Subject: Automatic breakfast machine, one to order

Hello,

We are a small workshop that builds single machines for single customers. This one is for a guest house, whose owner wants a worktop machine that cooks a full breakfast by itself while the guests watch. We will build one this year and no series.

Staff fill it and start it. Within 20 minutes one plate should hold a slice of buttered toast, a boiled egg, up to three sausages and a can of beans. It has to take ordinary food:
- sliced bread 115 mm square, 9 to 15 mm thick
- eggs up to 48 mm across and 62 mm long
- sausages 20 to 28 mm across, up to 110 mm long, 0.2 kg together
- a food can 75 by 110 mm, 0.45 kg full
- the house's deep plates, 240 mm across and 35 mm high, with a foot ring 111 mm across inside; plate and meal weigh up to 1.5 kg

The worktop allows 1250 mm of length and 650 mm of depth, with the plate in place. Staff must see over the machine, so 620 mm is the greatest height. Two people carry it, so it should stay under 50 kg. It runs from one 230 V, 16 A socket, with no more than 2.5 kW of heating. The mains side should follow EN 60335-1.

If the power fails, nothing hot may drop or tip. Opening a food hatch must stop the heat. The vessels for water, fat, butter and beans must come off for washing without tools.

Materials and bought parts should stay near 4,000 euros, without our own hours. We have saws, lathes, mills, a press brake, welding and printers, and we can send out laser cutting, casting, moulding, grinding, coating and circuit boards.

Please tell us what you would build.

Kind regards

## Design

**Four foods, one plate**

The loads are small: 1.5 kg on the plate, 0.45 kg in the can, 0.2 kg of sausages, 0.07 kg of egg. Time, heat and room are harder. The egg needs about 0.6 l of water; at 600 W it boils in 0.6 × 4190 × 85 / 600 = 356 s without losses. With some seven minutes for the egg, 20 minutes leaves no time to cook in turn. All four stations therefore heat at once: 800 W for toast, 600 W for water, 700 W for the pan and 400 W for beans, 2,500 W in all.

**The plate goes to the food**

An arm that fetches each food would need a gripper for each, and would use up the 4,000 euros by itself. A rotary table with outlets 160 mm apart sweeps 2 × 113 + 240 = 466 mm. That leaves 184 mm of depth for cookers in front and behind, and the boiler (123) and pan (131) need 254.

So the stations stand in a row and the plate slides 600 mm past them. It also turns, to give each food its own place.

The two rails end at X 682, 14 mm short of the bean hotplate, so the platter is carried 88 mm ahead of its blocks. Its middle also lies 20 mm in front of the front rail. A full plate then pulls the rear block up with 1.5 × 9.81 × 20 / 56 = 5 N. Size 15 profile rails hold in that direction. The 88 mm overhang adds 1.5 × 9.81 × 0.088 = 1.3 N m on the two blocks, and catalogues allow tens of N m on each.

**Beans over the plate, under a low roof**

The pot must pour from above the plate, and the can must pour into the pot from above that. A pot fixed at pouring height would raise the can over it, and with it the roof and the screen, by 106 mm. The machine would then be 653 mm high, over the 620 limit.

Instead the pot heats low down. It hangs level from a 62 mm crank that lifts it 20 mm clear of the plate's rim. The plate slides under, and a trip on the crank then tips the pot. One motor does both. The pot holds about 480 ml, against some 390 ml of beans, and its rim turns inward against slopping.

**Toast, butter side up**

The pusher's top is 8.5 mm above the shelf and the gate is 16 mm high, so one slice of 9 to 15.5 mm leaves the stack at a time. A rack on two 5 mm tines holds it between two sheathed elements, then draws it out under the butter jets. On the way back a spring leaf holds the slice. It drops with its left end on a ledge and slides down a 52° guide with the butter upward.

The butter is in a closed 26 mm bore cartridge. The press gives 120 N, or 120 / 531 mm² = 0.23 MPa.

**Egg, sausages and can**

A 120 mm lift raises the egg basket 54 mm over the boiler's rim, and a servo tips it into a chute. Two star wheels with one pocket each drop sausages singly into a pan, which rocks to brown them and tips to serve.

The can hangs by its bead on a knurled wheel. A person pierces the lid with a lever when loading. The lever's 30 N spring then pinches the bead with 30 × 81 / 26 = 93 N. One turn of the can takes 75 / 16 = 4.7 turns of the wheel, about 9 s at 30 rpm.

**Twelve drives from a few kinds**

The price asks for repeated units and stock motors.

- Plate slide: moving about 2.4 kg at 1 m/s² takes 2.4 N plus drag. The 0.42 N m motor on a 6.37 mm pulley radius stalls at 66 N and is rated at 25 N.
- Plate turn: the full plate needs under 0.1 N m. A 4:1 belt gives 0.4 N m.
- Bread feed, bread carrier, butter press and egg lift share one module: two 8 mm rods, a milled carriage with two ball bushes, and a stepper whose shaft is the screw. The bread axes have an 8 mm lead and 60 N, kept for a curled slice. Press and lift have a 2 mm lead and 120 N, and hold without current. The lift carries about 6 N.
- Pan, can and pot share one pivot: a stepper with a 30:1 worm box, two 6802 bearings and a flanged spindle, rated at 3 N m. The pot is the worst: about 1.2 kg × 9.81 × 0.062 m = 0.73 N m. The can turns about its own middle, and the pan's weight lies close to its axis.
- Basket and star wheels use waterproof servos rated at 0.65 N m. Basket and egg need about 0.15 N m.
- The opener's geared motor gives 3 N m.

**Frame and sheet for a single machine**

A mould or casting pattern can't pay for itself on one machine. Apart from the circuit boards and one spring, the pieces are sawn, laser cut, bent, turned, milled or printed.

The base is 50 mm square steel tube and the upper frame 20 mm tube, all with a 1.2 mm wall and welded. The stations are screwed to this frame and the floor on 3 mm aluminium plates, so the covers carry little and can be 1.2 mm sheet. Toaster and basket are stainless steel. Pan, pot and boiler are aluminium with a non-stick coat, because it spreads heat. The hot pan passes 11 mm behind the front window as it tips, and acrylic softens near 100 °C, so that pane is 3 mm toughened glass, bought cut to size.

**Heat, mains and leads**

Mains passes a 30 mA residual current breaker and a contactor held by the stop button. A second contactor feeds the heaters and drops when a food hatch opens: its coil's current, 2 / 24 = 0.08 A, runs through the four hatch switches in series, which are rated at 0.5 A. Each station has a probe, a thermostat and a thermal fuse. The 24 V supply, relays and boards stand on one tray in the right bay. Its fan blows inward and the steam fan blows outward, which keeps steam off the boards.

Upper leads run along the rear wall. Floor leads go under the floor, through the base's cross tube and up a cable guide. The plate carriage's two leads roll in a trough, and the leads of pan and pot hang in free loops.

**Putting it together and washing up**

The frame is welded and coated, then floors, rails and carriage go in. Each station is built at the bench on one or two plates, which are then screwed in; egg chute, toast guide and bean deflector follow. The electrical tray follows, then walls, covers and roofs. A station comes out the same way.

For washing, the boiler and butter cartridge lift out, and pan and pot come off after two thumb screws each. Hopper and chutes are wiped in place.

**Check against the brief**

- Length: met, 1,113 mm of 1,250 over base and stop button.
- Depth: met, 570 mm from the plate's front rim to the base's rear, which leaves 80 mm for the front guard.
- Height: met, 547 mm of 620 at the screen.
- Mass: 38 kg estimated against 50; to be weighed.
- Food and plate sizes: met. The hopper is 119 mm wide inside for sausages of 110, and the basket 65 mm for eggs of 62. Bread of 115 mm has 118, sausages 28 mm thick have pockets of 31, the 75 mm can has a ring of 78, and the 111 mm foot ring fits round a 110 mm platter.
- Plate load of 1.5 kg: met by drive (25 N for 2.4 N plus drag) and rails (1.3 N m, as above).
- Heating: met by rating, 2,500 W of 2,500. The real sum has to be measured; if it is over, the relays must take turns. With the 240 W supply the machine draws about 12 A of 16.
- Ready in 20 minutes: to be tested.
- Nothing hot drops: the lift's screw holds, as 6 N on a 2 mm lead turns it with only 6 × 2 / 6.28 = 2 N mm, less than an unpowered stepper's own drag. Worms of 30:1 usually lock, but the maker must confirm it for the pot's 0.73 N m; otherwise the pivots need brakes. The egg basket relies on friction in its servo's gears; to be tested. If it fades with wear, the basket falls back from the chute and keeps its egg. With the egg, its weight lies 33 mm beside and 60 mm below the axle, 29° from plumb, and a full tip brings it to 29 + 135 = 164°, short of the top at 180°. Such a fall would still miss this need, so the basket would then need a worm drive or a brake.
- Open hatch stops the heat: the bread, egg, sausage and can openings have switches. If they acted only through the controller, a hung controller would leave the heat on, so the switches break the heater contactor's coil circuit themselves; to be tested with the controller stopped.
- Washing without tools: met for boiler, cartridge and pot. The egg basket must be up to free the boiler, and the pot must be raised to reach its screws, which have only 2.5 mm under them when it is down. The pan has to leave on edge, through a 43 mm gap to its right; to be tested. If it jams, the hood's edge at X 657 must move left.
- Guests can watch: met, by a window and open bays.
- Mains side to EN 60335-1: to be tested. The standard's rule on moving parts, which the brief doesn't name, is missed until the front guard is fitted.
- Cost: not costed; a priced parts list has to be set against the 4,000 euros. Shared modules, stock motors and the absence of tooling serve it.

Some weak spots remain. The open front lets a hand reach slow moving parts and the hot boiler, pan and pot, and the tines stand 85 mm out of the case, so staff must stay near. Guests stand there too: a hinged clear guard must close the front, and also the gaps at its ends and top, because it stands ahead of the plate. It needs a switch that stops axes and heat. This need is missed so far. Still to be worked out are the guard's hinges and what holds it open, the gaps that let in air for the steam fan, and the way of its switch's lead to the tray. The butter piston pushes 29 mm from its guide rods, which puts 3.5 N m on two bushes; their moment rating and the rods' bending must be checked before release. The opener's grip, the butter's flow and the toast's slide all need trials with real food.

The model that follows lacks the front guard, and its release waits for it.

design.py (build123d, millimetres) builds the pieces and their assembly, and ends with product, the parts list, where each made piece names the folder of its shop programs. Its other words: bodies: what moves as one, the first standing still; joins: how the copies of a body hold; joints: a tree, each at 0 in the pose drawn; stops: copies that meet at the end of a range; couples: gears, screws, belts and cables; springs: their two ends; cables: drawn only; order: each copy with the way it comes from, and how far; show: about six seconds of the product at work; yearly: how many are made in a year; spec: the ratings, loads, sizes and flows of such a product; drives: what moves each axis; tools: tool points with their payload. Part 1 of 6:

FILE: design.py
"""Automatic breakfast machine: four food stations and a travelling plate in one case, twelve axes.

Covers, floors and station plates are dimensioned from the case datum (on the table, under the front left corner).
All other pieces have their origin on their own axis or seat.
"""
import math
from functools import cache

from build123d import *


# ---- Stock
SKIN, STOUT, PLATE = 1.2, 1.5, 3  # covers; sheet that is tapped M3; station plates and brackets
BEND = {0.2: 1, 0.8: 1.2, 1: 1.5, 1.2: 1.8, 1.5: 2, 2: 2.5, 3: 4}  # inside radius by thickness
TUBE, TUBE_WALL, TUBE_R = 20, 1.2, 3
BEAM, BEAM_WALL, BEAM_R = 50, 1.2, 3
M3_CLEAR, M4_CLEAR, CLINCH_HOLE, RIVET_HOLE, TAPPING_PILOT = 3.4, 4.5, 5.4, 6, 2.4
PITCH = {3: 0.5, 4: 0.7, 5: 0.5, 12: 1.5}  # M5 and M12 are the fine threads of the switches and the gland

# ---- Case
LENGTH, DEPTH, ROOF = 1050, 450, 435
FOOT_H = 4
BASE_TOP = FOOT_H + BEAM
FLOOR = BASE_TOP + PLATE
BASE_OUT, BASE_REAR = 24, 460  # the base stands out at the front and the ends
BASE_L, BASE_D = LENGTH + 2 * BASE_OUT, BASE_REAR + BASE_OUT
BASE_Y = BASE_REAR - BASE_D / 2
EAVE = ROOF - SKIN
RAIL_Z, RAIL_LOW = EAVE - TUBE / 2, EAVE - TUBE
EDGE, INSIDE = SKIN + TUBE / 2, SKIN + TUBE  # middle and inner face of the outer tubes
BUTTER_RAIL_X, SEAM_RAIL_X, MID_RAIL_Y = 139, 353, 215
LEFT_POST_Y, CABINET_POST_Y = 148, 65
LEFT_END, LEFT_LOW = 351, 215
SLOT_END, SLOT_H, TINE_SLOT_END, TINE_SLOT_H = 165, 45, 247, 9
FASCIA_START, FASCIA_END, HOOD_END = 354, 844, 854
FASCIA_STEPS = [(434, 266), (496, 223), (657, 245), (FASCIA_END, 332)]  # each step's right end and height
WINDOW = (437, 757, 345, 413)
DOOR_START, DOOR_END, DOOR_OUT = 853, 975, 20
CABINET_X = DOOR_START + EDGE
SKYLIGHT = (882, 997, 132, 374)
BREAD_HATCH, SAUSAGE_HATCH, CABINET_HATCH = (66, 306, 32, 405), (612, 680, 26, 143), (877, 955, 26, 104)
EGG_HATCH = (436, 530, 235, 335)  # behind the screen
KNOB_AT = {BREAD_HATCH: (228, 379), SAUSAGE_HATCH: (669, 183), CABINET_HATCH: (916, 66), EGG_HATCH: (483, 285)}
LID_LAP, LID_LIP, LID_KEY = 10, 9, 14  # one corner of each hatch is filled, so that its lid goes in one way only
TAPE_T = 1  # foam tape behind the panes
DRIP_X, DRIP_Y, DRIP_L, DRIP_W, DRIP_DEPTH = 235, 310, 180, 180, 15
KNOB_PROFILE = [(5, 0), (5, 3), (3.5, 8), (3.5, 12), (6.5, 16), (6.5, 24), (5.5, 25)]
ROOF_BOX, ROOF_BOX_H, ROOF_BOX_SCREWS_AT = (713, 846, 37, 140), 64, [(748, 129), (811, 129)]
SCREEN_X, SCREEN_Y, SCREEN_W, SCREEN_SLANT, SCREEN_LEAN, SCREEN_D, SCREEN_WALL = 500, 27, 215, 127, 28, 92, 3
SCREEN_H = SCREEN_SLANT * math.cos(math.radians(SCREEN_LEAN))
BEZEL, BEZEL_T, PICTURE = (178, 107), 8, (154, 86)

# ---- NEMA 17 face
NEMA, NEMA_HOLES, NEMA_PILOT = 42.3, 31, 22

# ---- Plate stage
PLATE_X, PLATE_Y, PLATE_TRAVEL = 130, 10, 600
TRACK_Y, TRACK_START, TRACK_L, TRACK_PITCH = (30, 86), 2, 680, 60
BLOCK_X, BLOCK_L, BLOCK_H, BLOCK_HOLES = 42, 61.4, 28, 26
END_SWITCH_OUT, END_SWITCH_BACK = 12.5, 10  # both switches sense the rear block; the right one stands between the rails, where the turn motor doesn't pass
BELT_Y, BELT_Z, IDLER_X, SLIDE_MOTOR_X = 58, 69, 31, 670
CLAMP_X, IDLER_TOP, TENSIONING = 50, 10, 4  # both belts are set by sliding their motors in slots
SLIDE_TEETH, TURN_TEETH, TURN_CENTRES = 20, 80, 108.3  # GT2; the turn belt is 320 long
SLED_T, HUB_Z, HUB_H, PLATTER_D, INDEX_R = 4, 5, 20, 110, 42
HUB_D, HUB_FLANGE, HUB_BORE, HUB_SEAT, PULLEY_H = 22, 44, 13.5, 15.99, 16  # the seats are M7 for two 688 bearings
HUB_SHOULDER, HUB_BEARING_W = (6, 13), 5  # the shoulder is caught between the bearings, so the hub cannot leave its axle
HUB_SPACER = (8.1, 10, HUB_SHOULDER[1] - HUB_SHOULDER[0])
STUB_PROFILE = [(7.2, 0), (7.2, 1.5), (5, 1.5), (5, 2), (4, 2), (4, 18.5), (3.6, 18.9)]
TROUGH = (30, 624, 160, 186)

# ---- Screw module, shared by four axes
AXIS_H, ROD_SPAN, ROD_D = 31, 54, 8
CARRIAGE_W, CARRIAGE_T, CARRIAGE_L, BUFFER_L = 75, 25, 45, 6
NUT_ROOM, BUSH_SEAT = 10.5, 15.03  # Tr8 nut's barrel; LM8LUU, 15 across, set in retaining compound
BRACKET_TOP, BRACKET_FOOT, SWITCH_OFFSET = 22, 23, 16.5
HOME = PLATE + BUFFER_L + CARRIAGE_L / 2  # motor face to the carriage's middle, at that end
TRAVEL = {"Carrier": 180, "Feed": 140, "Butter": 50, "Lift": 120}
DRAWN_AT = {"Carrier": 5, "Feed": 140, "Butter": 50, "Lift": 0}
LEAD = {"Carrier": 8, "Feed": 8, "Butter": 2, "Lift": 2}
TOOL_T = {"Carrier": PLATE, "Feed": PLATE, "Butter": PLATE, "Lift": 5}  # thickness of what each carriage carries

# ---- Toast station
DECK = 283.5
TOAST_X, TOAST_Y, BREAD_X = 220, 72, 235  # the fork's middle; the middle of the slice that lies on it
TINE_Z, TINE_D, TINE_SPAN, TINE_OUT, TINE_ROOT, TINE_BEND = 332.5, 5, 37, 85, 154, 10
RACK_X, RACK_W, RACK_LUG = (-38, 76.5), 114, 12  # from the fork's middle
CARRIER_X, CARRIER_Y, FEED_Y = 296, 200, 202
MAGAZINE_Y, MAGAZINE_IN, MAGAZINE_H, MAGAZINE_GATE, MAGAZINE_LEG = 212.5, 118, 78, 16, 55  # slices 9 to 15.5 thick feed one at a time
SHELF_T = 2
SHELF = DECK + MAGAZINE_LEG + SHELF_T
PUSHER_W, PUSHER_T, PUSHER_FACE, PUSHER_TAIL, POST_W = 110, 8, 273.5, 426, 40
BULKHEAD_X, TOASTER_L, TOASTER_W, TOASTER_H, TOASTER_LEG, TOASTER_WALL = 308, 128, 120, 93, 10, 34.5
HOOD_T, HOOD_L, CRUMB_T, BOX_W, BOX_D, BOX_Z, GLAND_D = 1, 132, 0.8, 112, 25, (8, 88), 12
ELEMENT_D, ELEMENT_L, ELEMENT_PITCH, ELEMENT_Z = 6.5, 121, 30, (20.5, 76.5)
LEAF_T, LEAF_W, LEAF_ROOT, LEAF_TIP, LEAF_LIP = 0.2, 43, 364, (131, 338.5), 12
LEDGE_X, LEDGE_Z, GUIDE_SLOPE, GUIDE_L = 35, 327, 52, 130
BUTTER_FACE = BUTTER_RAIL_X + TUBE / 2 + PLATE
BUTTER_X, BUTTER_Y, BUTTER_Z, BUTTER_MOUTH = 89, 218, 375.5, 170  # the tube's axis, the motor's face, the tube's open end
BUTTER_BORE, BARREL_D, BARREL_L, SPIGOT_D, SPIGOT_L, BUTTER_DEPTH = 26, 32, 57, 29, 4, 48.5
NOSE_D, NOSE_BORE, NOSE_END, BUTTER_L, JET_D, JET_PITCH, KEY_R = 16, 11, 5, 136, 3.2, 30, 12
PISTON_D, PISTON_L, STEM_L, HOLDER_T, HOLDER_DROP, HOLDER_SHELF = 25.9, 10, 95, 3, 23, 30

# ---- Egg station
BOILER_X, BOILER_Y, BOILER_D, BOILER_H, BOILER_WALL, BOILER_SKIRT, HEATER_GAP = 492, 264, 123, 78, 2.5, 2, 8
BASKET_X, BASKET_Z, BASKET_W, BASKET_DROP, BASKET_H = 447, 172, 67, 84, 45
LIFT_X, SERVO_Y, CRADLE_RISE = 440, 345, 34
EGG_CHUTE_W, EGG_CHUTE_H, EGG_CHUTE_L, EGG_CHUTE_SLOPE, PEDESTAL_Y = 78, 45, 340, 10, 200

# ---- Worm pivot, shared by pan, can and pot
HOUSING_L, SPINDLE_D, SPINDLE_FACE, FLANGE_T, FLANGE_D, LOCK_Z = 36, 15, 47, 5, 32, 7.5
HOUSING_X, HOUSING_W, HOUSING_BORE, SHOULDER_D = (-44, 21), 45, 21, 17.5
BEARING_D, BEARING_W, BEARING_SEAT, BEARING_BORE, JOURNAL_D = 24, 5, 12, 23.99, 15.005  # M7 and k5 for two 6802 bearings
FLAG_D, SPINDLE_END, KEYHOLE_D = 5, 3, 5  # one dimple, at the home end of each range, trips the switch
GEARBOX_BOSS, PILOT_D, PILOT_L, PILOT_FLANGE_T, PILOT_PLAY = 13, 24, 2.5, 2.9, 0.03  # a ring centres the gearbox's boss in the housing's bore
SPACER_D, INNER_SPACER_BORE, SPACER_L = 23.8, 15.1, HOUSING_L - BEARING_SEAT - 2 * BEARING_W

# ---- Sausage station
STATION_Y = MID_RAIL_Y - TUBE / 2 - PLATE
PAN_X, PAN_Z, PAN_W, PAN_Z0, PAN_L, PAN_LOW, PAN_RIM = 575, 300, 100, 8, 131, 11, 14
PAN_WALL, PAN_FRONT, PAN_CORNER, PAN_BREAK, GRIDDLE_W, GRIDDLE_T = 3, 9, 10, 3, 84, 10
GRIDDLE_LOW = PAN_LOW + GRIDDLE_T
BRACKET_LOW = GRIDDLE_LOW + PAN_BREAK + PLATE
WHEEL_X, WHEEL_Z, WHEEL_D, WHEEL_T, POCKET_W, POCKET_R, JAW_R, WHEEL_Y = 530, 378, 64, 8, 31, 23, 26, (55, 120)  # for sausages 20 to 28 across
HOPPER_SLOPE, HOPPER_T, HOPPER_FRONT, HOPPER_GAP, HOPPER_DROP = 19, 3, 22, 55, 15
HOPPER_BACK = STATION_Y - HOPPER_GAP
AXLE_D, BASKET_AXLE_L, WHEEL_AXLE_L = 6, SERVO_Y - BOILER_Y + BASKET_W / 2 - 23, STATION_Y - HOPPER_FRONT - 16
TRAY_W, TRAY_L, RAMP_START, RAMP_SLOPE = 162, 130, 95, 24

# ---- Bean station
CAN_X, CAN_Z, CAN_D, CAN_H = 780, 360, 75, 110
CRADLE_GAP, FEED_WHEEL_D, FEED_WHEEL_Y, CUTTER_Y, CRADLE_BACK_T = 40, 16, 44, 60.5, 4
CAN_LIFT, SHELF_SHOULDER, SHELF_TIP_W = 1, 8, 28  # the hanging can clears the cradle's shelf, which tapers to pass the deflector
LEVER_X, LEVER_PIN, LEVER_SWING, LEVER_PLAY, LEVER_SPARE = -26, 18, 15, 1, 3
FINGER_AT, FINGER_D, SPRING_X, SPRING_Y = (76, 1), 20, 55, (44, -40)
SPRING_WIRE, SPRING_D, SPRING_COILS, SPRING_FREE, SPRING_EYE = 1.6, 14, 25, 63, 3  # about 30 N with its initial tension, which pinches the can's bead with 95 N
FEED_WHEEL_T, CUTTER_PROFILE = 8, [(5.5, 0), (5.5, 6), (10.5, 7.2), (10.5, 7.3), (5.5, 9)]
CUTTER_BORE, CUTTER_PIN_D, CUTTER_PIN_L, CUTTER_PIN_HEAD = 6.05, 6, 9.15, 9
FEED_WHEEL_BORE, BUSH_D, BUSH_L, BUSH_FLANGE, BUSH_FLANGE_T = 8.05, 6, 3.6, 11, 1.2
CRADLE_FACE = CRADLE_BACK_T + CRADLE_GAP + PLATE
CAN_OUT = CRADLE_FACE + 45
DEFLECTOR_X, DEFLECTOR_BENDS = 700, [(700, 349), (718, 312), (742, 297)]
POT_X, POT_Y, POT_LOW, POT_D, POT_H, POT_WALL, POT_FOOT, POT_FLOOR, POT_RIM = 755, 100, 62, 110, 58, 2, 6, 2, 5  # holds 480 ml
POT_INSIDE = [(POT_D / 2 - wall, z) for wall, z in (
    (POT_RIM, POT_H), (POT_RIM, POT_H - 1.5), (POT_WALL, POT_H - 10), (POT_WALL, 12), (POT_FOOT, 8), (POT_FOOT, POT_FLOOR + 2), (POT_FOOT + 2, POT_FLOOR))]
HOTPLATE_D, HOTPLATE_T, OUTLET_Z = 118, 8, 3
BOILER_SEAT = HOTPLATE_D + 0.6
# The pot hangs level from a crank, which lifts it over the plate; there the crank's trip meets the pot's arm and tips it
TRUNNION_Z, CRANK_R, POT_LIFT, POT_POUR, TRIP_D, TRIP_L = 125, 62, 135, 115, 8, 25
TRIP_R = (HUB_FLANGE + TRIP_D) / 2 / math.sin(math.radians(POT_LIFT))
ARM_X = POT_X + HOTPLATE_D / 2 + BEND[PLATE] + PLATE  # the arm's outer face
TIP_X, TIP_Z = ARM_X + HUB_H + HUB_Z + SPINDLE_FACE, TRUNNION_Z + CRANK_R
CHAIN_X, CHAIN_Y, CHAIN_R, CHAIN_W, CHAIN_H, CHAIN_END = 727, 255, 26, 26, 14, 930

# ---- Electrical tray; places on it are (y, z)
TRAY_X, TRAY_LOW, TRAY_TOP, TRAY_SHIM = 968, 62, 411, 0.8
SUPPLY_AT, BREAKER_AT, CONTACTOR_AT, HEATER_CONTACTOR_AT, STRIP_AT, EARTH_AT = (92, 290), (48, 115), (86, 115), (124, 115), (400, 105), (200, 175)
RELAYS_AT = [(y, 105) for y in (168, 216, 300, 350)]
CONTROLLER_AT, AUX_AT, DRIVERS_AT = (215, 368), (215, 280), [(345, z) for z in (368, 293, 218)]
CONTROLLER_SIZE, AUX_SIZE, DRIVER_SIZE, BOARD_T, BOARD_LEG, BOARD_INSET = (102, 54), (116, 92), (100, 66), 1.6, 8, 4
DRIVER_PLUGS = {"motor": [(x, 27) for x in (-27, 1, 29)], "home": [(x, -27) for x in (-4, 8.5, 21, 33.5)], "logic": [(-27, -26)], "power": [(-44, 3)]}
AUX_PLUGS = {
    "opener": [(38, 40)], "display": [(19, 40)], "servo": [(-10, 40), (4, 40)], "logic": [(-30, 27)], "power": [(-52, -2)],
    "switched": [(x, -40) for x in range(-42, 43, 12)], "probe": [(52, y) for y in (-21, -9, 3, 15)],
    "lid": [(x, -16) for x in (-52, -43.5, -35)], "sensor": [(x, -16) for x in (-25, -14, -3)],
}
CONTROLLER_HOLES = [(-36.8, -24.1), (15.2, -19.1), (15.2, 8.9), (45.7, -24.1)]  # Arduino Mega
CONTROLLER_HEADERS = [(-20.57, 24.13, 10), (3.81, 24.13, 8), (26.67, 24.13, 8), (-13.97, -24.13, 8), (8.89, -24.13, 8), (31.75, -24.13, 8)]  # its sockets: middle, ways
CONTROLLER_DOUBLE_ROW, HEADER_PITCH = (44.45, 2.54, 18), 2.54
SHIELD_SIZE, SHIELD_LEG, SHIELD_PLUGS = (116, 70), 22, {"aux": [(-20, -8)], "driver": [(x, 0) for x in (34, 22, 10)]}
CLIP_R, LANE_Y, LACING_L, LACING_TAB, TOOTHED_T = 5.8, DEPTH - 12, 152, 13, 0.8  # the leads run in a lane behind the stations
BAY_FAN_AT, STOP_AT, INLET_AT, STEAM_FAN_AT, FAN_HOLES = (300, 300), (168, 392), (80, 200), (545, 260), 71.5

RIGHT, LEFT, BACK, FRONT, UP, DOWN = (1, 0, 0), (-1, 0, 0), (0, 1, 0), (0, -1, 0), (0, 0, 1), (0, 0, -1)
CUT, KEEP = Mode.SUBTRACT, Mode.INTERSECT


# ---------------------------------------------------------------- Drawing aids
def seat(x, y, z, way=UP):
    """Where a screw's head bears; way points out of the work."""
    return Location(Plane((x, y, z), z_dir=way))


def seats(points, z, way=UP):
    return [seat(x, y, z, way) for x, y in points]


def frame(origin, up, ahead):
    """A unit's own coordinates: its y lies along up and its z along ahead."""
    return Location(Plane(origin, x_dir=Vector(up).cross(Vector(ahead)), z_dir=ahead))


def within(place, places):
    return [place * p for p in places]


def on_each(units, places):
    return [unit * p for unit in units for p in places]


def shifted(places, z):
    return on_each(places, [Pos(0, 0, z)])


def seen_from(place, places):
    return [place.inverse() * p for p in places]


def grid(a, b, x=0, y=0):
    return [(x + i * a / 2, y + j * b / 2) for i in (-1, 1) for j in (-1, 1)]


def polar(radius, angle, x=0, y=0):
    return x + radius * math.cos(math.radians(angle)), y + radius * math.sin(math.radians(angle))


def ring(radius, count, first=90):
    return [polar(radius, first + 360 * k / count) for k in range(count)]


def square_to(axis, at):
    """The sketch plane across an axis. Its coordinates are (y, z) for X, (x, z) for Y and (x, y) for Z."""
    return {"X": Plane.YZ.offset(at), "Y": Plane.XZ.offset(-at), "Z": Plane.XY.offset(at)}[axis]


def outline(points, radius=0):
    face = Face(Wire.make_polygon(points))
    return face.fillet_2d(radius, face.vertices()) if radius else face


def oblong(u0, u1, v0, v1, radius=0):
    return outline([(u0, v0), (u1, v0), (u1, v1), (u0, v1)], radius)


def folded(points, t):
    """Section of bent sheet: the points run along one face and the metal lies to their left."""
    near = [Vector(p) for p in points]
    lefts = [Vector(UP).cross(b - a).normalized() for a, b in zip(near, near[1:])]
    far = [p + (m + n) * (t / (1 + m.dot(n))) for p, m, n in zip(near, lefts[:1] + lefts, lefts + lefts[-1:])]
    face = Face(Wire.make_polygon(near + far[::-1]))
    for a, b, m, n in zip(near[1:], far[1:], lefts, lefts[1:]):
        outer, inner = (a, b) if m.cross(n).Z > 0 else (b, a)
        for corner, radius in ((outer, BEND[t] + t), (inner, BEND[t])):
            face = face.fillet_2d(radius, [face.vertices().sort_by_distance(corner)[0]])
    return face


def bend_zone(t):
    return BEND[t] + t


def prism(axis, start, end, section, mode=Mode.ADD):
    extrude(square_to(axis, start) * section, end - start, {"X": RIGHT, "Y": BACK, "Z": UP}[axis], mode=mode)


def block(x0, x1, y0, y1, z0, z1, mode=Mode.ADD):
    with Locations((x0, y0, z0)):
        Box(x1 - x0, y1 - y0, z1 - z0, align=Align.MIN, mode=mode)


def boss(d, z0, z1, at=((0, 0),), mode=Mode.ADD):
    with Locations(*[(x, y, (z0 + z1) / 2) for x, y in at]):
        Cylinder(d / 2, z1 - z0, mode=mode)


def turned(profile):
    """Revolves the half section [(radius, z), ...] about z."""
    revolve(Plane.XZ * outline(profile), Axis.Z)


def holes(places, d, depth):
    with Locations(*places):
        Cylinder(d / 2, depth, align=(Align.CENTER, Align.CENTER, Align.MAX), mode=CUT)


def tapped(places, d, depth):
    """Blind threads; the core is drilled two pitches deeper."""
    holes(places, d, depth)
    holes(places, d - PITCH[d], depth + 2 * PITCH[d])


def countersunk(places, depth):
    """For ISO 10642 M3."""
    with Locations(*places):
        CounterSinkHole(M3_CLEAR / 2, 3.4, depth, 90)


def motor_slots(place, depth):
    """What is cut out for a NEMA 17 face that slides along the place's x."""
    with BuildPart() as slots:
        with BuildSketch(Plane(place)):
            SlotCenterToCenter(TENSIONING, NEMA_PILOT + 0.3)
            with Locations(*grid(NEMA_HOLES, NEMA_HOLES)):
                SlotCenterToCenter(TENSIONING, M3_CLEAR)
        extrude(amount=depth)
    return slots.part


def sleeve(bore, outside, length):
    with BuildPart() as tube:
        with BuildSketch():
            Circle(outside / 2)
            Circle(bore / 2, mode=CUT)
        extrude(amount=length)
    return tube.part


def grille(axis, at, u, v):
    """Guard slots for an 80 mm fan, in a cover."""
    for offset in range(-32, 33, 8):
        half = round(math.sqrt(38**2 - offset**2)) - 2
        prism(axis, at, at + SKIN, oblong(u - half, u + half, v + offset - 2.5, v + offset + 2.5, 2), CUT)


# ---------------------------------------------------------------- Where the units stand
BASE_Z = FOOT_H + BEAM / 2
BEAM_X, BEAM_Y = (BEAM / 2 - BASE_OUT, LENGTH + BASE_OUT - BEAM / 2), (BEAM / 2 - BASE_OUT, BASE_REAR - BEAM / 2)
BASE_BEAMS = [frame((LENGTH / 2, y, BASE_Z), UP, way) for y, way in zip(BEAM_Y, (RIGHT, LEFT))]
BASE_ENDS = [frame((x, BASE_Y, BASE_Z), UP, way) for x, way in zip(BEAM_X, (FRONT, BACK))]
CROSS_TUBE = frame((CABINET_X, BASE_Y, BASE_Z), UP, BACK)
POST_L, CROSS_L, LONG_START = RAIL_LOW - BASE_TOP, DEPTH - 2 * INSIDE, SKIN + BEND[SKIN]
TUBES = {  # start and length of each tube of the upper frame
    "Left front post": (Pos(EDGE, LEFT_POST_Y, BASE_TOP), POST_L),
    "Left rear post": (Pos(EDGE, DEPTH - EDGE, BASE_TOP), POST_L),
    "Cabinet post": (Pos(CABINET_X, CABINET_POST_Y, BASE_TOP), POST_L),
    "Right front post": (Pos(LENGTH - EDGE, EDGE, BASE_TOP), POST_L),
    "Right rear post": (Pos(LENGTH - EDGE, DEPTH - EDGE, BASE_TOP), POST_L),
    "Front top tube": (frame((LONG_START, EDGE, RAIL_Z), UP, RIGHT), LENGTH - 2 * LONG_START),
    "Rear top tube": (frame((LONG_START, DEPTH - EDGE, RAIL_Z), UP, RIGHT), LENGTH - 2 * LONG_START),
    "Left top tube": (frame((EDGE, INSIDE, RAIL_Z), UP, BACK), CROSS_L),
    "Butter top tube": (frame((BUTTER_RAIL_X, INSIDE, RAIL_Z), UP, BACK), CROSS_L),
    "Seam top tube": (frame((SEAM_RAIL_X, INSIDE, RAIL_Z), UP, BACK), CROSS_L),
    "Cabinet top tube": (frame((CABINET_X, INSIDE, RAIL_Z), UP, BACK), CROSS_L),
    "Right top tube": (frame((LENGTH - EDGE, INSIDE, RAIL_Z), UP, BACK), CROSS_L),
    "Middle top tube": (frame((SEAM_RAIL_X + TUBE / 2, MID_RAIL_Y, RAIL_Z), UP, RIGHT), CABINET_X - SEAM_RAIL_X - TUBE),
}
DECK_RIGHT, BACK_FACE = SEAM_RAIL_X - TUBE / 2, DEPTH - INSIDE
MODULE = {  # origin on the motor's face, z along the screw, y away from the mounting face
    "Carrier": frame((CARRIER_X, CARRIER_Y, DECK + AXIS_H), UP, LEFT),
    "Feed": frame((BREAD_X, FEED_Y, DECK - PLATE - AXIS_H), DOWN, BACK),
    "Butter": frame((BUTTER_FACE - PLATE - AXIS_H, BUTTER_Y, BUTTER_Z), LEFT, BACK),
    "Lift": frame((LIFT_X, BACK_FACE - PLATE - AXIS_H, BASKET_Z + CRADLE_RISE - HOME), FRONT, UP),
}
FAR_END = {k: MODULE[k] * Pos(0, 0, 2 * HOME + TRAVEL[k]) * Rot(0, 180, 0) for k in MODULE}
CARRIAGE = {k: MODULE[k] * Pos(0, 0, HOME + DRAWN_AT[k]) * Rot(0, 0, 180 if k == "Feed" else 0) for k in MODULE}
PIVOT = {  # origin on the station plate's face, z along the spindle
    "Pan": frame((PAN_X, STATION_Y, PAN_Z), DOWN, FRONT),
    "Can": frame((CAN_X, MID_RAIL_Y + TUBE / 2, CAN_Z), UP, FRONT),
    "Pot": frame((TIP_X, POT_Y, TIP_Z), FRONT, LEFT),
}
SPINDLE = {k: PIVOT[k] * Rot(0, 0, 90 if k == "Can" else 0) for k in PIVOT}
SLED = Pos(PLATE_X, PLATE_Y, FLOOR + BLOCK_H)
CRANK = frame((TIP_X - SPINDLE_FACE, POT_Y, TRUNNION_Z), UP, LEFT)
HUB, TRUNNION = HUBS = shifted([SLED, CRANK], HUB_Z)  # plate and pot turn on like hubs
SLIDE_MOTOR = Pos(SLIDE_MOTOR_X, BELT_Y, BASE_TOP)
TURN_MOTOR = SLED * Pos(0, TURN_CENTRES)
TURN_MOTOR_CASE = TURN_MOTOR * Rot(0, 0, -90)  # its socket faces along the travel, so the lead keeps off the trough's wall
SMALL_PULLEYS = [Pos(SLIDE_MOTOR_X, BELT_Y, BELT_Z - 11.5), TURN_MOTOR * Pos(0, 0, HUB_Z)]
TOASTER = Pos(BULKHEAD_X, TOAST_Y, DECK + TOASTER_LEG)  # origin under the bulkhead's outer face
ELEMENTS = [TOASTER * Pos(0, 0, z) for z in ELEMENT_Z]
GLAND = seat(BOX_D / 2 - 0.5, BOX_W / 2, 58.5, BACK)
RACK = Pos(TOAST_X, TOAST_Y + 1, TINE_Z + TINE_D / 2)
GUIDE = Pos(LEDGE_X, 0, LEDGE_Z) * Rot(0, GUIDE_SLOPE, 0)
MAGAZINE_HALVES = [Pos(BREAD_X, MAGAZINE_Y, SHELF) * Rot(0, 0, a) for a in (0, 180)]
BUTTER_TUBE = frame((BUTTER_X, BUTTER_MOUTH, BUTTER_Z), UP, BACK)
PISTON = BUTTER_TUBE * Pos(0, 0, 2)
PUSHER = Pos(BREAD_X, PUSHER_FACE, SHELF + 0.5)
HOTPLATES = [Pos(BOILER_X, BOILER_Y, FLOOR + PLATE + HEATER_GAP), Pos(POT_X, POT_Y, POT_LOW) * Rot(0, 0, -90)]
SERVOS = [frame((BASKET_X, SERVO_Y, BASKET_Z), UP, FRONT), frame((WHEEL_X, STATION_Y, WHEEL_Z), DOWN, FRONT)]
EGG_CHUTE = Pos(394, -25, 166) * Rot(EGG_CHUTE_SLOPE, 0, 0)
SAUSAGE_CHUTE = Pos(571, -15, 157) * Rot(RAMP_SLOPE, 0, 0)
HOPPER = Pos(WHEEL_X, 0, WHEEL_Z) * Rot(0, -HOPPER_SLOPE, 0)
STAR_WHEELS = [frame((WHEEL_X, y, WHEEL_Z), UP, FRONT) * Rot(0, 0, HOPPER_SLOPE) for y in WHEEL_Y]
PAN = frame((PAN_X, STATION_Y - SPINDLE_FACE, PAN_Z), UP, FRONT)
CRADLE = PIVOT["Can"] * Pos(0, 0, SPINDLE_FACE) * Rot(0, 0, 90)  # parked on its side; its y is the can's axis
OPENER = CRADLE * Pos(0, FEED_WHEEL_Y, CRADLE_FACE - PLATE) * Rot(0, 0, 90)
LEVER = CRADLE * Pos(LEVER_X, CUTTER_Y, CRADLE_FACE)
CUTTER = LEVER * Pos(-LEVER_X, 0, PLATE)
SPRING_ENDS = [CRADLE * Pos(SPRING_X, y, CRADLE_FACE + side * PLATE / 2) for y, side in zip(SPRING_Y, (1, -1))]
SPRING_L = (SPRING_ENDS[1].position - SPRING_ENDS[0].position).length
TRIP = CRANK * Pos(0, TRIP_R, SLED_T)
SCREEN = Pos(SCREEN_X, SCREEN_Y, ROOF)
SCREEN_FACE = Rot(90 - SCREEN_LEAN, 0, 0) * Pos(0, SCREEN_SLANT / 2)
TRAY = Location(Plane.YZ.offset(TRAY_X + PLATE))
CHAIN = Pos(CHAIN_X, CHAIN_Y, FLOOR + CHAIN_H / 2 + CHAIN_R)
FANS = [frame((LENGTH - SKIN, *BAY_FAN_AT), UP, RIGHT), frame((STEAM_FAN_AT[0], DEPTH - SKIN, STEAM_FAN_AT[1]), UP, BACK)]
WALL_EARTH = frame((LENGTH - SKIN, 135, 175), DOWN, LEFT)
LACING_BARS = [*[Pos(x, DEPTH - EDGE - LACING_TAB / 2, RAIL_LOW) for x in (372, 640, 940)], Pos(CABINET_X, 176, RAIL_LOW)]
CLIPS = [frame((ARM_X + CLIP_R, POT_Y + 46, 100), LEFT, DOWN), PAN * Pos(-5.5, -BRACKET_LOW - CLIP_R, 20)]
STOP, INLET = frame((LENGTH, *STOP_AT), UP, RIGHT), frame((LENGTH, *INLET_AT), UP, RIGHT)
LAMPS = [frame((100, EDGE, RAIL_LOW), FRONT, DOWN), frame((770, MID_RAIL_Y, RAIL_LOW), FRONT, DOWN)]
FLOOR_LAMP = Pos(82, 295, FLOOR)
PLATE_SENSOR, SMOKE_SENSOR = frame((INSIDE, LEFT_POST_Y, 143), UP, RIGHT), frame((398, MID_RAIL_Y, RAIL_LOW), FRONT, DOWN)
BOARDS = [(AUX_AT, AUX_SIZE), *[(at, DRIVER_SIZE) for at in DRIVERS_AT]]
MAGNET_Y = MID_RAIL_Y + TUBE / 2 - SPINDLE_FACE - CAN_OUT

# ---------------------------------------------------------------- Screw patterns
# In the coordinates of the unit that they belong to
NEMA_SEATS = seats(grid(NEMA_HOLES, NEMA_HOLES), PLATE)
ROD_SEATS = seats([(-ROD_SPAN / 2, 0), (ROD_SPAN / 2, 0)], 0, DOWN)
FOOT_SEATS = [seat(x, PLATE - AXIS_H, -14, BACK) for x in (-29, 29)]
NUT_SEATS = seats([(0, -8), (0, 8)], CARRIAGE_L / 2)
TOOL_SEATS = [seat(x, CARRIAGE_T / 2 + PLATE, z, BACK) for x, z in grid(26, 18)]
GEARBOX_HOLES = grid(48, 30, -11)
FLANGE_HOLES = grid(16, 16)
SERVO_HOLES = grid(49.5, 10, -10.1)
BLOCK_SEATS = seats([p for y in TRACK_Y for p in grid(BLOCK_HOLES, BLOCK_HOLES, BLOCK_X - PLATE_X, y - PLATE_Y)], SLED_T)
CLAMP_SEATS = seats([(CLAMP_X - PLATE_X + x, BELT_Y - PLATE_Y - 5) for x in (-5, 5)], SLED_T)
INDEX_SEAT = seat(6 - INDEX_R, 0, SLED_T + 16)
PLATTER_SEATS = seats(ring(17, 3), HUB_H + PLATE)
TOASTER_SEATS = seats(grid(80, 74, -70), SKIN)
ELEMENT_SEATS, ELEMENT_ENDS = [seat(0, y, 0, RIGHT) for y in (-25, 25)], [seat(0, side * 1.5 * ELEMENT_PITCH, 0, RIGHT) for side in (-1, 1)]
BOX_POSTS = on_each([Pos(0, 0, z) for z in ELEMENT_Z], ELEMENT_SEATS)
THERMOSTAT_SEAT, TOASTER_EARTH, PROBE_SEAT = seat(0, -10, 58.5, RIGHT), frame((0, 12, 38), FRONT, RIGHT), seat(-40, 20, TOASTER_H)
TOASTER_HOOD_SEATS = seats([(-10, y) for y in (-45, 0, 45)], TOASTER_H)
LEAF_SEATS = [seat(-HOOD_L - LEAF_T, y, TOASTER_H - 13, LEFT) for y in (-13, 13)]
MAGAZINE_HOLES = [(68, y) for y in (-42.5, 42.5)]
BUTTER_KEY = seat(0, -KEY_R, -BARREL_L, DOWN)
HOTPLATE_SEATS, POT_SEATS = seats(ring(24, 3), 0, DOWN), seats(ring((POT_D - POT_FOOT) / 2, 2, 0), 0, DOWN)
GRIDDLE_SEATS = [seat(x, -BRACKET_LOW, z, FRONT) for x, z in grid(30, 26, 0, 49)]
PAN_SEATS = [seat(x, -GRIDDLE_LOW, PAN_Z0 + PAN_L - PAN_FRONT / 2, FRONT) for x in (-25, 25)]
PAN_EARTH, PAN_GLAND = frame((22, -GRIDDLE_LOW, 104), UP, FRONT), Pos(-5.5, -BRACKET_LOW - CLIP_R, 74)
CRADLE_POSTS = grid(56, 44)
TRAY_LAP_SEATS = [seat(side * (TRAY_W / 2 - 2 * STOUT), y, 11, (-side, 0, 0)) for side in (-1, 1) for y in (RAMP_START + 8, TRAY_L - 8)]
LACING_SEAT = seat(0, LACING_TAB / 2, -STOUT, DOWN)
EGG_CHUTE_SEATS = seats([(-25, 198), (25, 198)], SKIN)
DISPLAY_SEATS = seats(grid(189, 90), -BEZEL_T - BOARD_T, DOWN)
SCREEN_BACK_SEATS = [seat(x, SCREEN_D + SKIN, z, BACK) for x, z in grid(SCREEN_W - 12, SCREEN_H - 40, 0, SCREEN_H / 2)]
SCREEN_FOOT_SEATS = seats([(x, SCREEN_D - 6) for x in (6 - SCREEN_W / 2, SCREEN_W / 2 - 6)], -SKIN, DOWN)
FAN_SEATS = seats(grid(FAN_HOLES, FAN_HOLES), SKIN)
SUPPLY_HOLES, RELAY_HOLES, MODULAR_HOLES, STRIP_HOLES = grid(50, 150), [(0, -23.8), (0, 23.8)], [(0, -46), (0, 46)], [(0, -24), (0, 24)]
INLET_HOLES, LAMP_HOLES = [(-21, 0), (21, 0)], [(-68, 0), (68, 0)]
EARTH_BAR_HOLES, EARTH_BAR_WAYS = [(-35, 0), (35, 0)], [(7.5 * n - 26.25, 0) for n in range(8)]
PLATE_SENSOR_HOLES, SMOKE_SENSOR_HOLES = [(0, -12.7), (0, 12.7)], [(-26, 0), (26, 0)]


def board_holes(size, x=0, y=0):
    return grid(size[0] - 2 * BOARD_INSET, size[1] - 2 * BOARD_INSET, x, y)


def on_tray(at, points, z, way=UP):
    return within(TRAY * Pos(*at), seats(points, z, way))


# From the case datum
FLOOR_SCREWS = seats([(LENGTH / 2 + x, y) for x in (-480, -390, -140, 140, 390, 480) for y in (BEAM_Y[0] + 12, BEAM_Y[1] - 12)], FLOOR)
LEFT_ROOF_SCREWS = seats([(EDGE, 60), (EDGE, 390), (BUTTER_RAIL_X, DEPTH - EDGE), (325, EDGE), (325, DEPTH - EDGE)], ROOF)
HOOD_SCREWS = seats([(375, EDGE), (730, EDGE), (610, MID_RAIL_Y), (825, MID_RAIL_Y), *[(x, DEPTH - EDGE) for x in (375, 610, 825)]], ROOF)
RIGHT_ROOF_SCREWS = seats([(x, y) for x in (CABINET_X, LENGTH - EDGE) for y in (120, 400)], ROOF)
TAB_SCREW = seat(327, 0, 328, FRONT)
LEFT_COVER_SCREWS = [seat(334, 0, RAIL_Z, FRONT), *[seat(0, y, z, LEFT) for y in (LEFT_POST_Y, DEPTH - EDGE) for z in (100, 380)]]
RIGHT_WALL_SCREWS = [seat(LENGTH, y, z, RIGHT) for y, z in ((DEPTH - EDGE, 100), (DEPTH - EDGE, 380), (DEPTH / 2, RAIL_Z))]
DOOR_SCREWS = [*[seat(DOOR_START, CABINET_POST_Y, z, LEFT) for z in (150, 290)], *[seat(LENGTH + SKIN, EDGE, z, RIGHT) for z in (100, 380)]]
REAR_SCREWS = [*[seat(x, DEPTH, RAIL_Z, BACK) for x in (180, 525, 870)], *[seat(x, DEPTH, z, BACK) for x in (EDGE, LENGTH - EDGE) for z in (120, 300)]]
EARTHED_COVERS = [REAR_SCREWS, DOOR_SCREWS, LEFT_COVER_SCREWS, LEFT_ROOF_SCREWS, HOOD_SCREWS, RIGHT_ROOF_SCREWS]  # the last screw of each has a toothed washer
DECK_SCREWS = [*[seat(INSIDE + PLATE, y, RAIL_Z, RIGHT) for y in (180, 400)], *[seat(DECK_RIGHT - PLATE, y, RAIL_Z, LEFT) for y in (60, 400)]]
BUTTER_SCREWS = [seat(BUTTER_FACE, y, RAIL_Z, RIGHT) for y in (50, 130, 230, 330)]
HOLDER_SCREWS = [seat(BUTTER_FACE - PLATE - HOLDER_T, BUTTER_MOUTH - y, BUTTER_Z, LEFT) for y in (18, 41)]
GUIDE_SCREWS = [seat(EDGE, LEFT_POST_Y - TUBE / 2 - PLATE, z, FRONT) for z in (255, 285)]
EGG_SCREWS = [*seats([(500, 335), (535, 400)], FLOOR + PLATE), *seats([(LIFT_X + x, DEPTH - EDGE + 1.5) for x in (-30, 30)], RAIL_LOW - PLATE, DOWN)]
SAUSAGE_SCREWS = [seat(x, STATION_Y, RAIL_Z, FRONT) for x in (492, 542, 592)]
CAN_SCREWS = [seat(CAN_X + x, MID_RAIL_Y + TUBE / 2 + PLATE, RAIL_Z, BACK) for x in (-40, 25)]
STAND_SCREWS = [seat(CABINET_X, CABINET_POST_Y - TUBE / 2 - PLATE, TIP_Z + z, FRONT) for z in (-15, 38)]
DEFLECTOR_SCREWS = seats([(DEFLECTOR_X + x, EDGE + 2.5) for x in (15, 42)], RAIL_LOW - PLATE, DOWN)
LACING_SCREWS = on_each(LACING_BARS, [LACING_SEAT])
PEDESTAL_SCREWS = seats([(EGG_CHUTE.position.X + x, PEDESTAL_Y + 19) for x in (-22, 22)], FLOOR + PLATE)
TRAY_SCREWS = [seat(LENGTH - EDGE, y, z, way) for y, way in ((INSIDE + TRAY_SHIM + PLATE, BACK), (BACK_FACE - PLATE, FRONT)) for z in (175, 400)]
STATION_SCREWS = BUTTER_SCREWS + DECK_SCREWS + EGG_SCREWS[2:] + SAUSAGE_SCREWS + CAN_SCREWS + STAND_SCREWS + DEFLECTOR_SCREWS + GUIDE_SCREWS + TRAY_SCREWS[2:]
TRAY_SHIMS = shifted(TRAY_SCREWS[:2], -PLATE - TRAY_SHIM)
LAMP_SCREWS = [s for lamp in LAMPS for s in within(lamp, seats(LAMP_HOLES, 3))]
PLATE_SENSOR_SCREWS, SMOKE_SENSOR_SCREWS = within(PLATE_SENSOR, seats(PLATE_SENSOR_HOLES, 7)), within(SMOKE_SENSOR, seats(SMOKE_SENSOR_HOLES, 3))
TRACK_HOLES = [(BLOCK_X + TRACK_PITCH * k, 0) for k in range(11)]
TRACK_SCREWS = [s for y in TRACK_Y for s in within(Pos(0, y, FLOOR), seats(TRACK_HOLES, 9))]
TRACK_STOPS = [(BLOCK_X - BLOCK_L / 2 - 4, 0), (BLOCK_X + PLATE_TRAVEL + BLOCK_L / 2 + 4, 0)]
SLIDE_SWITCHES = seats([(BLOCK_X, TRACK_Y[1] + END_SWITCH_OUT), (BLOCK_X + PLATE_TRAVEL - END_SWITCH_BACK, TRACK_Y[1] - END_SWITCH_OUT)], BASE_TOP, DOWN)
IDLER_SCREW = seat(IDLER_X, BELT_Y, BELT_Z + IDLER_TOP)
TROUGH_Y = (TROUGH[2] + TROUGH[3]) / 2
TROUGH_SCREWS = seats([(x, TROUGH_Y) for x in (45, 470, 610)], FLOOR + SKIN)
SHELF_LEGS = [(BREAD_X + side * MAGAZINE_HOLES[1][0], y) for side in (-1, 1) for y in (MAGAZINE_Y + MAGAZINE_HOLES[1][1], 320)]
PUSHER_SEATS = seats([(x, PUSHER_TAIL - PUSHER_FACE - 10) for x in (-12, 12)], PUSHER_T)
DECK_STUDS = seats(SHELF_LEGS, DECK) + shifted(within(TOASTER, TOASTER_SEATS), -SKIN - TOASTER_LEG)
STEM_SCREW = PISTON * seat(0, 0, PISTON_L + STEM_L + PLATE)
HOPPER_SCREWS = [seat(x, STATION_Y + PLATE, z, BACK) for x, z in ((492, 402), (492, 368), (WHEEL_X, 407))]
RAMP_SCREWS = [seat(SAUSAGE_CHUTE.position.X + x, STATION_Y - STOUT, 268, FRONT) for x in (-58, 58)]
CHAIN_SCREWS = [seat(CHAIN_END - 8, CHAIN_Y, BASE_TOP, DOWN), *[seat(TRAY_X + PLATE, CHAIN_Y, CHAIN.position.Z + CHAIN_R + z, RIGHT) for z in (-16, 16)]]
CLIP_SCREWS = on_each(CLIPS, [seat(12, 5, 0, FRONT)])
GEAR_SCREWS = [*[s for at in RELAYS_AT for s in on_tray(at, RELAY_HOLES, 3)], *[s for at in (BREAKER_AT, CONTACTOR_AT, HEATER_CONTACTOR_AT) for s in on_tray(at, MODULAR_HOLES, 3)]]
BOARD_HOLES = [(CONTROLLER_AT[0] + y, CONTROLLER_AT[1] + z) for y, z in CONTROLLER_HOLES] + [p for at, size in BOARDS for p in board_holes(size, *at)]
SHIELD_HOLES, EARTH_BAR_SCREWS = board_holes(SHIELD_SIZE, *CONTROLLER_AT), on_tray(EARTH_AT, EARTH_BAR_HOLES, 6.5)
GROMMETS = [Pos(430, TROUGH_Y, BASE_TOP), Pos(CHAIN_END + 22, CHAIN_Y, BASE_TOP)]
TUBE_GROMMETS = [seat(CABINET_X + side * BEAM / 2, CHAIN_Y, BASE_Z, (side, 0, 0)) for side in (-1, 1)]
SCREEN_GROMMET, ROOF_GROMMET = seat(-75, SCREEN_D, 14, BACK), Pos(374, 348, EAVE)
ROOF_BOX_SCREWS = seats(ROOF_BOX_SCREWS_AT, ROOF + ROOF_BOX_H)
MAGNET = Pos(CAN_X, MAGNET_Y, ROOF + 3)


def module_feet(*axes):
    return on_each([end[k] for k in axes for end in (MODULE, FAR_END)], FOOT_SEATS)


def behind(places, grip=PLATE, plate=PLATE):
    """The far face of the plate that these screws go into: where their nuts bear."""
    return on_each(places, [seat(0, 0, -grip - plate, DOWN)])


CLINCHED = {  # pressed-in M4 nuts
    "Bay floor": behind(TRACK_SCREWS, 9) + behind(EGG_SCREWS[:2] + PEDESTAL_SCREWS) + behind(TROUGH_SCREWS, SKIN) + behind([IDLER_SCREW], BELT_Z + IDLER_TOP - FLOOR),
    "Toast deck": behind(module_feet("Carrier", "Feed")) + behind(DECK_STUDS, 0) + behind([TAB_SCREW], SKIN),
    "Butter plate": behind(module_feet("Butter")) + behind(HOLDER_SCREWS, HOLDER_T),
    "Chute pedestal": behind(within(EGG_CHUTE, EGG_CHUTE_SEATS), SKIN),
    "Sausage plate": behind(RAMP_SCREWS, STOUT),
    "Egg plate": behind(module_feet("Lift")),
    "Sausage hopper": behind(HOPPER_SCREWS, PLATE + HOPPER_GAP),
    "Electrical tray": behind(GEAR_SCREWS) + behind(EARTH_BAR_SCREWS, 6.5),
}
RIVET_SEATS = [
    *shifted(REAR_SCREWS + RIGHT_WALL_SCREWS + DOOR_SCREWS[:2] + LEFT_COVER_SCREWS + LEFT_ROOF_SCREWS + HOOD_SCREWS + RIGHT_ROOF_SCREWS, -SKIN),
    *shifted(DOOR_SCREWS[2:], -2 * SKIN), *shifted(LACING_SCREWS, -STOUT), *shifted(STATION_SCREWS, -PLATE), *TRAY_SHIMS,
]


def lies_on(tube, at):
    place, length = TUBES[tube]
    x, y, z = (place.inverse() * at).position
    return max(abs(x), abs(y)) < TUBE / 2 + 0.1 and 0 < z < length


RIVETED = {tube: [at for at in RIVET_SEATS if lies_on(tube, at)] for tube in TUBES}  # M4 rivet nuts


# ---------------------------------------------------------------- Base and frame
def base_tube(length, mitred=True):
    """Adds a length of base tube along z; its inner side is +x."""
    prism("Z", -length / 2, length / 2, oblong(-BEAM / 2, BEAM / 2, -BEAM / 2, BEAM / 2, BEAM_R))
    bore = BEAM / 2 - BEAM_WALL
    prism("Z", -length / 2, length / 2, oblong(-bore, bore, -bore, bore, BEAM_R - BEAM_WALL), CUT)
    if mitred:
        long, short = length / 2 + 1, length / 2 - BEAM - 1
        prism("Y", -BEAM, BEAM, outline([(-BEAM / 2 - 1, -long), (BEAM / 2 + 1, -short), (BEAM / 2 + 1, short), (-BEAM / 2 - 1, long)]), KEEP)


@cache
def make_base_beam():
    with BuildPart() as beam:
        base_tube(BASE_L)
        holes(seen_from(BASE_BEAMS[0], FLOOR_SCREWS), 3.3, 8)  # pilots for the tapping screws
    return beam.part


@cache
def make_base_end():
    with BuildPart() as end:
        base_tube(BASE_D)
    return end.part


@cache
def make_base_cross_tube():
    with BuildPart() as cross:
        base_tube(BASE_D - 2 * BEAM, mitred=False)
        holes(seen_from(CROSS_TUBE, TUBE_GROMMETS[:1]), 14, BEAM)  # the floor leads pass through here
    return cross.part


def frame_tube(name, access=()):
    """A tube of the upper frame along z, drilled for its rivet nuts and tapping screws"""
    place, length = TUBES[name]
    with BuildPart() as tube:
        with BuildSketch():
            RectangleRounded(TUBE, TUBE, TUBE_R)
            RectangleRounded(TUBE - 2 * TUBE_WALL, TUBE - 2 * TUBE_WALL, TUBE_R - TUBE_WALL, mode=CUT)
        extrude(amount=length)
        with Locations(*seen_from(place, RIVETED[name])):
            CounterSinkHole(RIVET_HOLE / 2, RIVET_HOLE / 2 + 0.5, 2 * TUBE_WALL, 90)
        holes(seen_from(place, LAMP_SCREWS + SMOKE_SENSOR_SCREWS + PLATE_SENSOR_SCREWS), TAPPING_PILOT, 12)
        if access:
            holes(seen_from(place, access), 9, TUBE + PLATE)
    return tube.part


DECK_ACCESS = [seat(BUTTER_FACE, s.position.Y, RAIL_Z, RIGHT) for s in DECK_SCREWS[:2]]  # the driver's way to the deck's left screws


def make_left_front_post():
    return frame_tube("Left front post")


def make_left_rear_post():
    return frame_tube("Left rear post")


def make_cabinet_post():
    return frame_tube("Cabinet post")


def make_right_front_post():
    return frame_tube("Right front post")


def make_right_rear_post():
    return frame_tube("Right rear post")


def make_front_top_tube():
    return frame_tube("Front top tube")


def make_rear_top_tube():
    return frame_tube("Rear top tube")


def make_left_top_tube():
    return frame_tube("Left top tube")


def make_butter_top_tube():
    return frame_tube("Butter top tube", DECK_ACCESS)


def make_seam_top_tube():
    return frame_tube("Seam top tube")


def make_cabinet_top_tube():
    return frame_tube("Cabinet top tube")


def make_right_top_tube():
    return frame_tube("Right top tube")


def make_middle_top_tube():
    return frame_tube("Middle top tube")


def make_bay_floor():
    right, rear, notch = DOOR_START - 0.5, DEPTH - 3, LEFT_POST_Y - TUBE / 2 - 3
    with BuildPart() as floor:
        with BuildSketch(Plane.XY.offset(BASE_TOP)):
            add(outline([(2, 0), (right, 0), (right, rear), (INSIDE + 3, rear), (INSIDE + 3, notch), (2, notch)], 2))
            with Locations((DRIP_X, DRIP_Y)):
                RectangleRounded(DRIP_L + 2 * BEND[SKIN], DRIP_W + 2, 1, mode=CUT)  # for the drip tray
        extrude(amount=PLATE)
        holes(FLOOR_SCREWS, M4_CLEAR, PLATE)
        holes(CLINCHED["Bay floor"], CLINCH_HOLE, PLATE)
        holes(SLIDE_SWITCHES, 5, PLATE)
        add(motor_slots(SLIDE_MOTOR, PLATE), mode=CUT)
        holes([GROMMETS[0] * Pos(0, 0, PLATE)], 14, PLATE)
    return floor.part


def make_drip_tray():
    """Lies under the bread magazine, catches its crumbs and lifts out; its corners are open"""
    l, w, low, zone = DRIP_L / 2, DRIP_W / 2, -DRIP_DEPTH, bend_zone(SKIN)
    with BuildPart() as tray:
        prism("Y", zone - w, w - zone, folded([(-l - 12, 0), (-l, 0), (-l, low), (l, low), (l, 0), (l + 12, 0)], SKIN))
        prism("X", zone - l, l - zone, folded([(-w, 0), (-w, low), (w, low), (w, 0)], SKIN))
    return tray.part

def make_cabinet_floor():
    with BuildPart() as floor:
        with BuildSketch(Plane.XY.offset(BASE_TOP)):
            add(oblong(CABINET_X + TUBE / 2 + 3, LENGTH - INSIDE - 3, 2, DEPTH - 3, 2))
            with Locations((TRAY_X + 31, DEPTH / 2 - 5)), GridLocations(0, 12, 1, 30):
                SlotOverall(42, 6, mode=CUT)  # air outlet of the electrical bay
        extrude(amount=PLATE)
        holes([*FLOOR_SCREWS, CHAIN_SCREWS[0]], M4_CLEAR, PLATE)
        holes([GROMMETS[1] * Pos(0, 0, PLATE)], 14, PLATE)
    return floor.part


# ---------------------------------------------------------------- Covers
def make_left_cover():
    zone = bend_zone(SKIN)
    with BuildPart() as cover:
        prism("Z", BASE_TOP, EAVE, folded([(0, DEPTH - 2), (0, 0), (LEFT_END, 0)], SKIN))
        block(-1, LEFT_END, -1, zone, BASE_TOP, LEFT_LOW, CUT)  # the open bay
        prism("Y", -1, zone, oblong(-10, SLOT_END, TINE_Z - SLOT_H / 2, TINE_Z + SLOT_H / 2, 4), CUT)
        with BuildSketch(Plane.XZ):
            with Locations(((SLOT_END - 10 + TINE_SLOT_END) / 2, TINE_Z)):
                SlotOverall(TINE_SLOT_END - SLOT_END + 10, TINE_SLOT_H)
            with Locations((SLOT_END - 1, TINE_Z)):
                Polygon((0, -7), (5, -4), (5, 4), (0, 7), align=None)  # leads the tines in
        extrude(amount=-SKIN, mode=CUT)
        holes([*LEFT_COVER_SCREWS, TAB_SCREW], M4_CLEAR, SKIN)
    return cover.part


def keyed(x0, x1, y0, y1):
    """A hatch, with its front left corner filled."""
    return outline([(x0 + LID_KEY, y0), (x1, y0), (x1, y1), (x0, y1), (x0, y0 + LID_KEY)])


def make_left_roof():
    with BuildPart() as roof:
        with BuildSketch(Plane.XY.offset(EAVE)):
            add(oblong(0, LEFT_END, 0, DEPTH, 3))
            add(keyed(*BREAD_HATCH), mode=CUT)
        extrude(amount=SKIN)
        holes(LEFT_ROOF_SCREWS, M4_CLEAR, SKIN)
    return roof.part


def make_hood():
    """Fascia and middle roof in one."""
    zone, low = bend_zone(SKIN), min(z for _, z in FASCIA_STEPS)
    x0, x1, y0, y1 = ROOF_BOX
    with BuildPart() as hood:
        prism("X", FASCIA_START, HOOD_END, folded([(DEPTH, ROOF), (0, ROOF), (0, low)], SKIN))
        block(FASCIA_END, HOOD_END, -1, zone, low, ROOF, CUT)
        for start, (end, z) in zip([FASCIA_START, *[x for x, _ in FASCIA_STEPS]], FASCIA_STEPS):
            block(start, end, -1, zone, low - 1, z, CUT)
        prism("Y", 0, SKIN, oblong(*WINDOW, 1), CUT)
        for hatch in (SAUSAGE_HATCH, EGG_HATCH, (x0 - 0.5, x1 + 0.5, y0 + 2.5, y1 - 2.5)):  # the can goes in through the last
            prism("Z", EAVE, ROOF, keyed(*hatch), CUT)
        holes(seats([KNOB_AT[SAUSAGE_HATCH]], ROOF), 11, SKIN)  # clears the head of the knob's screw
        holes(HOOD_SCREWS, M4_CLEAR, SKIN)
        holes(within(SCREEN, SCREEN_FOOT_SEATS), M3_CLEAR, SKIN)
        holes([ROOF_GROMMET * Pos(0, 0, SKIN)], 14, SKIN)
    return hood.part


def make_fascia_pane():
    """Toughened glass, because the hot pan tips close behind it"""
    x0, x1, z0, _ = WINDOW
    with BuildPart() as pane:
        with BuildSketch(Plane.XZ.offset(-SKIN - TAPE_T)):
            add(oblong(x0 - 10, x1 + 10, z0 - 10, RAIL_LOW - 0.5, 2))
        extrude(amount=-PLATE)
    return pane.part


def make_right_cover():
    """Side return, door face and corner in one."""
    plan = [(DOOR_START, CABINET_POST_Y + TUBE / 2), (DOOR_START, -DOOR_OUT), (DOOR_END, -DOOR_OUT), (DOOR_END, -SKIN), (LENGTH + SKIN, -SKIN), (LENGTH + SKIN, INSIDE)]
    with BuildPart() as cover:
        prism("Z", BASE_TOP, EAVE, folded(plan, SKIN))
        prism("X", DOOR_START, DOOR_START + SKIN, oblong(0.5, DEPTH, RAIL_LOW - 1, ROOF + 10, 2), CUT)  # clears the front top tube
        holes(DOOR_SCREWS, M4_CLEAR, SKIN)
    return cover.part


def make_right_wall():
    with BuildPart() as wall:
        with BuildSketch(Plane.YZ.offset(LENGTH - SKIN)):
            add(oblong(2.5, DEPTH - 2, BASE_TOP, EAVE, 1))
            with Locations((230, 105)), GridLocations(14, 0, 16, 1):
                SlotOverall(50, 5, rotation=90, mode=CUT)  # air outlet
            with Locations(STOP_AT):
                Circle(11.15, mode=CUT)  # IEC 60947-5-1 panel hole 22.3, with its keyway
                Rectangle(3.3, 13, align=(Align.CENTER, Align.MIN), mode=CUT)
            with Locations(INLET_AT):
                RectangleRounded(33, 25, 2, mode=CUT)  # IEC 60320 C20 cut-out
            with Locations(BREAKER_AT):
                RectangleRounded(30, 20, 3, mode=CUT)  # a finger's way to the breaker's lever
        extrude(amount=SKIN)
        grille("X", LENGTH - SKIN, *BAY_FAN_AT)
        holes(RIGHT_WALL_SCREWS + DOOR_SCREWS, M4_CLEAR, 2 * SKIN)
        holes([WALL_EARTH], 4, SKIN)  # the earth stud is pressed in, and masked for painting
        holes(within(FANS[0], FAN_SEATS), M4_CLEAR, SKIN)
        holes(within(INLET, seats(INLET_HOLES, 0)), M3_CLEAR, SKIN)
    return wall.part


def make_right_roof():
    left, right = HOOD_END + 1, LENGTH + SKIN
    with BuildPart() as roof:
        with BuildSketch(Plane.XY.offset(EAVE)):
            add(outline([(left, -DOOR_OUT), (DOOR_END, -DOOR_OUT), (DOOR_END, -SKIN), (right, -SKIN), (right, DEPTH), (left, DEPTH)], 3))
            add(keyed(*CABINET_HATCH), mode=CUT)
            add(oblong(*SKYLIGHT, 2), mode=CUT)
        extrude(amount=SKIN)
        holes(RIGHT_ROOF_SCREWS, M4_CLEAR, SKIN)
    return roof.part


def make_roof_pane():
    x0, x1, y0, y1 = SKYLIGHT
    with BuildPart() as pane:
        with BuildSketch(Plane.XY.offset(EAVE - TAPE_T - PLATE)):
            add(oblong(x0 - 6, x1 + 10, y0 - 10, y1 + 10, 2))
        extrude(amount=PLATE)
    return pane.part


def make_rear_wall():
    with BuildPart() as wall:
        with BuildSketch(square_to("Y", DEPTH)):
            add(oblong(0, LENGTH, BASE_TOP, EAVE, 1))
        extrude(amount=SKIN)
        grille("Y", DEPTH - SKIN, *STEAM_FAN_AT)
        holes(REAR_SCREWS, M4_CLEAR, SKIN)
        holes(within(FANS[1], FAN_SEATS), M4_CLEAR, SKIN)
    return wall.part


def hatch_middle(hatch):
    return Pos((hatch[0] + hatch[1]) / 2, (hatch[2] + hatch[3]) / 2, ROOF)


def lid(hatch):
    """Its ends lie on the roof and its two lips drop into the hatch; the left lip stops short of the filled corner."""
    w, l = (hatch[1] - hatch[0] - 1) / 2, (hatch[3] - hatch[2] - 1) / 2
    flat, knob = w - bend_zone(SKIN), hatch_middle(hatch).inverse() * seat(*KNOB_AT[hatch], ROOF + SKIN)
    with BuildPart() as cover:
        prism("Y", -l, l, folded([(w, SKIN - LID_LIP), (w, SKIN), (-w, SKIN), (-w, SKIN - LID_LIP)], SKIN))
        prism("Z", 0, SKIN, oblong(-flat, flat, -l - LID_LAP, max(l + LID_LAP, knob.position.Y + 15), 3))
        block(-w, -flat, -l, LID_KEY - l, -LID_LIP, SKIN, CUT)
        holes([knob], M4_CLEAR, SKIN)
    return cover.part


def make_bread_lid():
    return lid(BREAD_HATCH)


def make_sausage_lid():
    return lid(SAUSAGE_HATCH)


def make_cabinet_lid():
    return lid(CABINET_HATCH)


def make_egg_lid():
    return lid(EGG_HATCH)
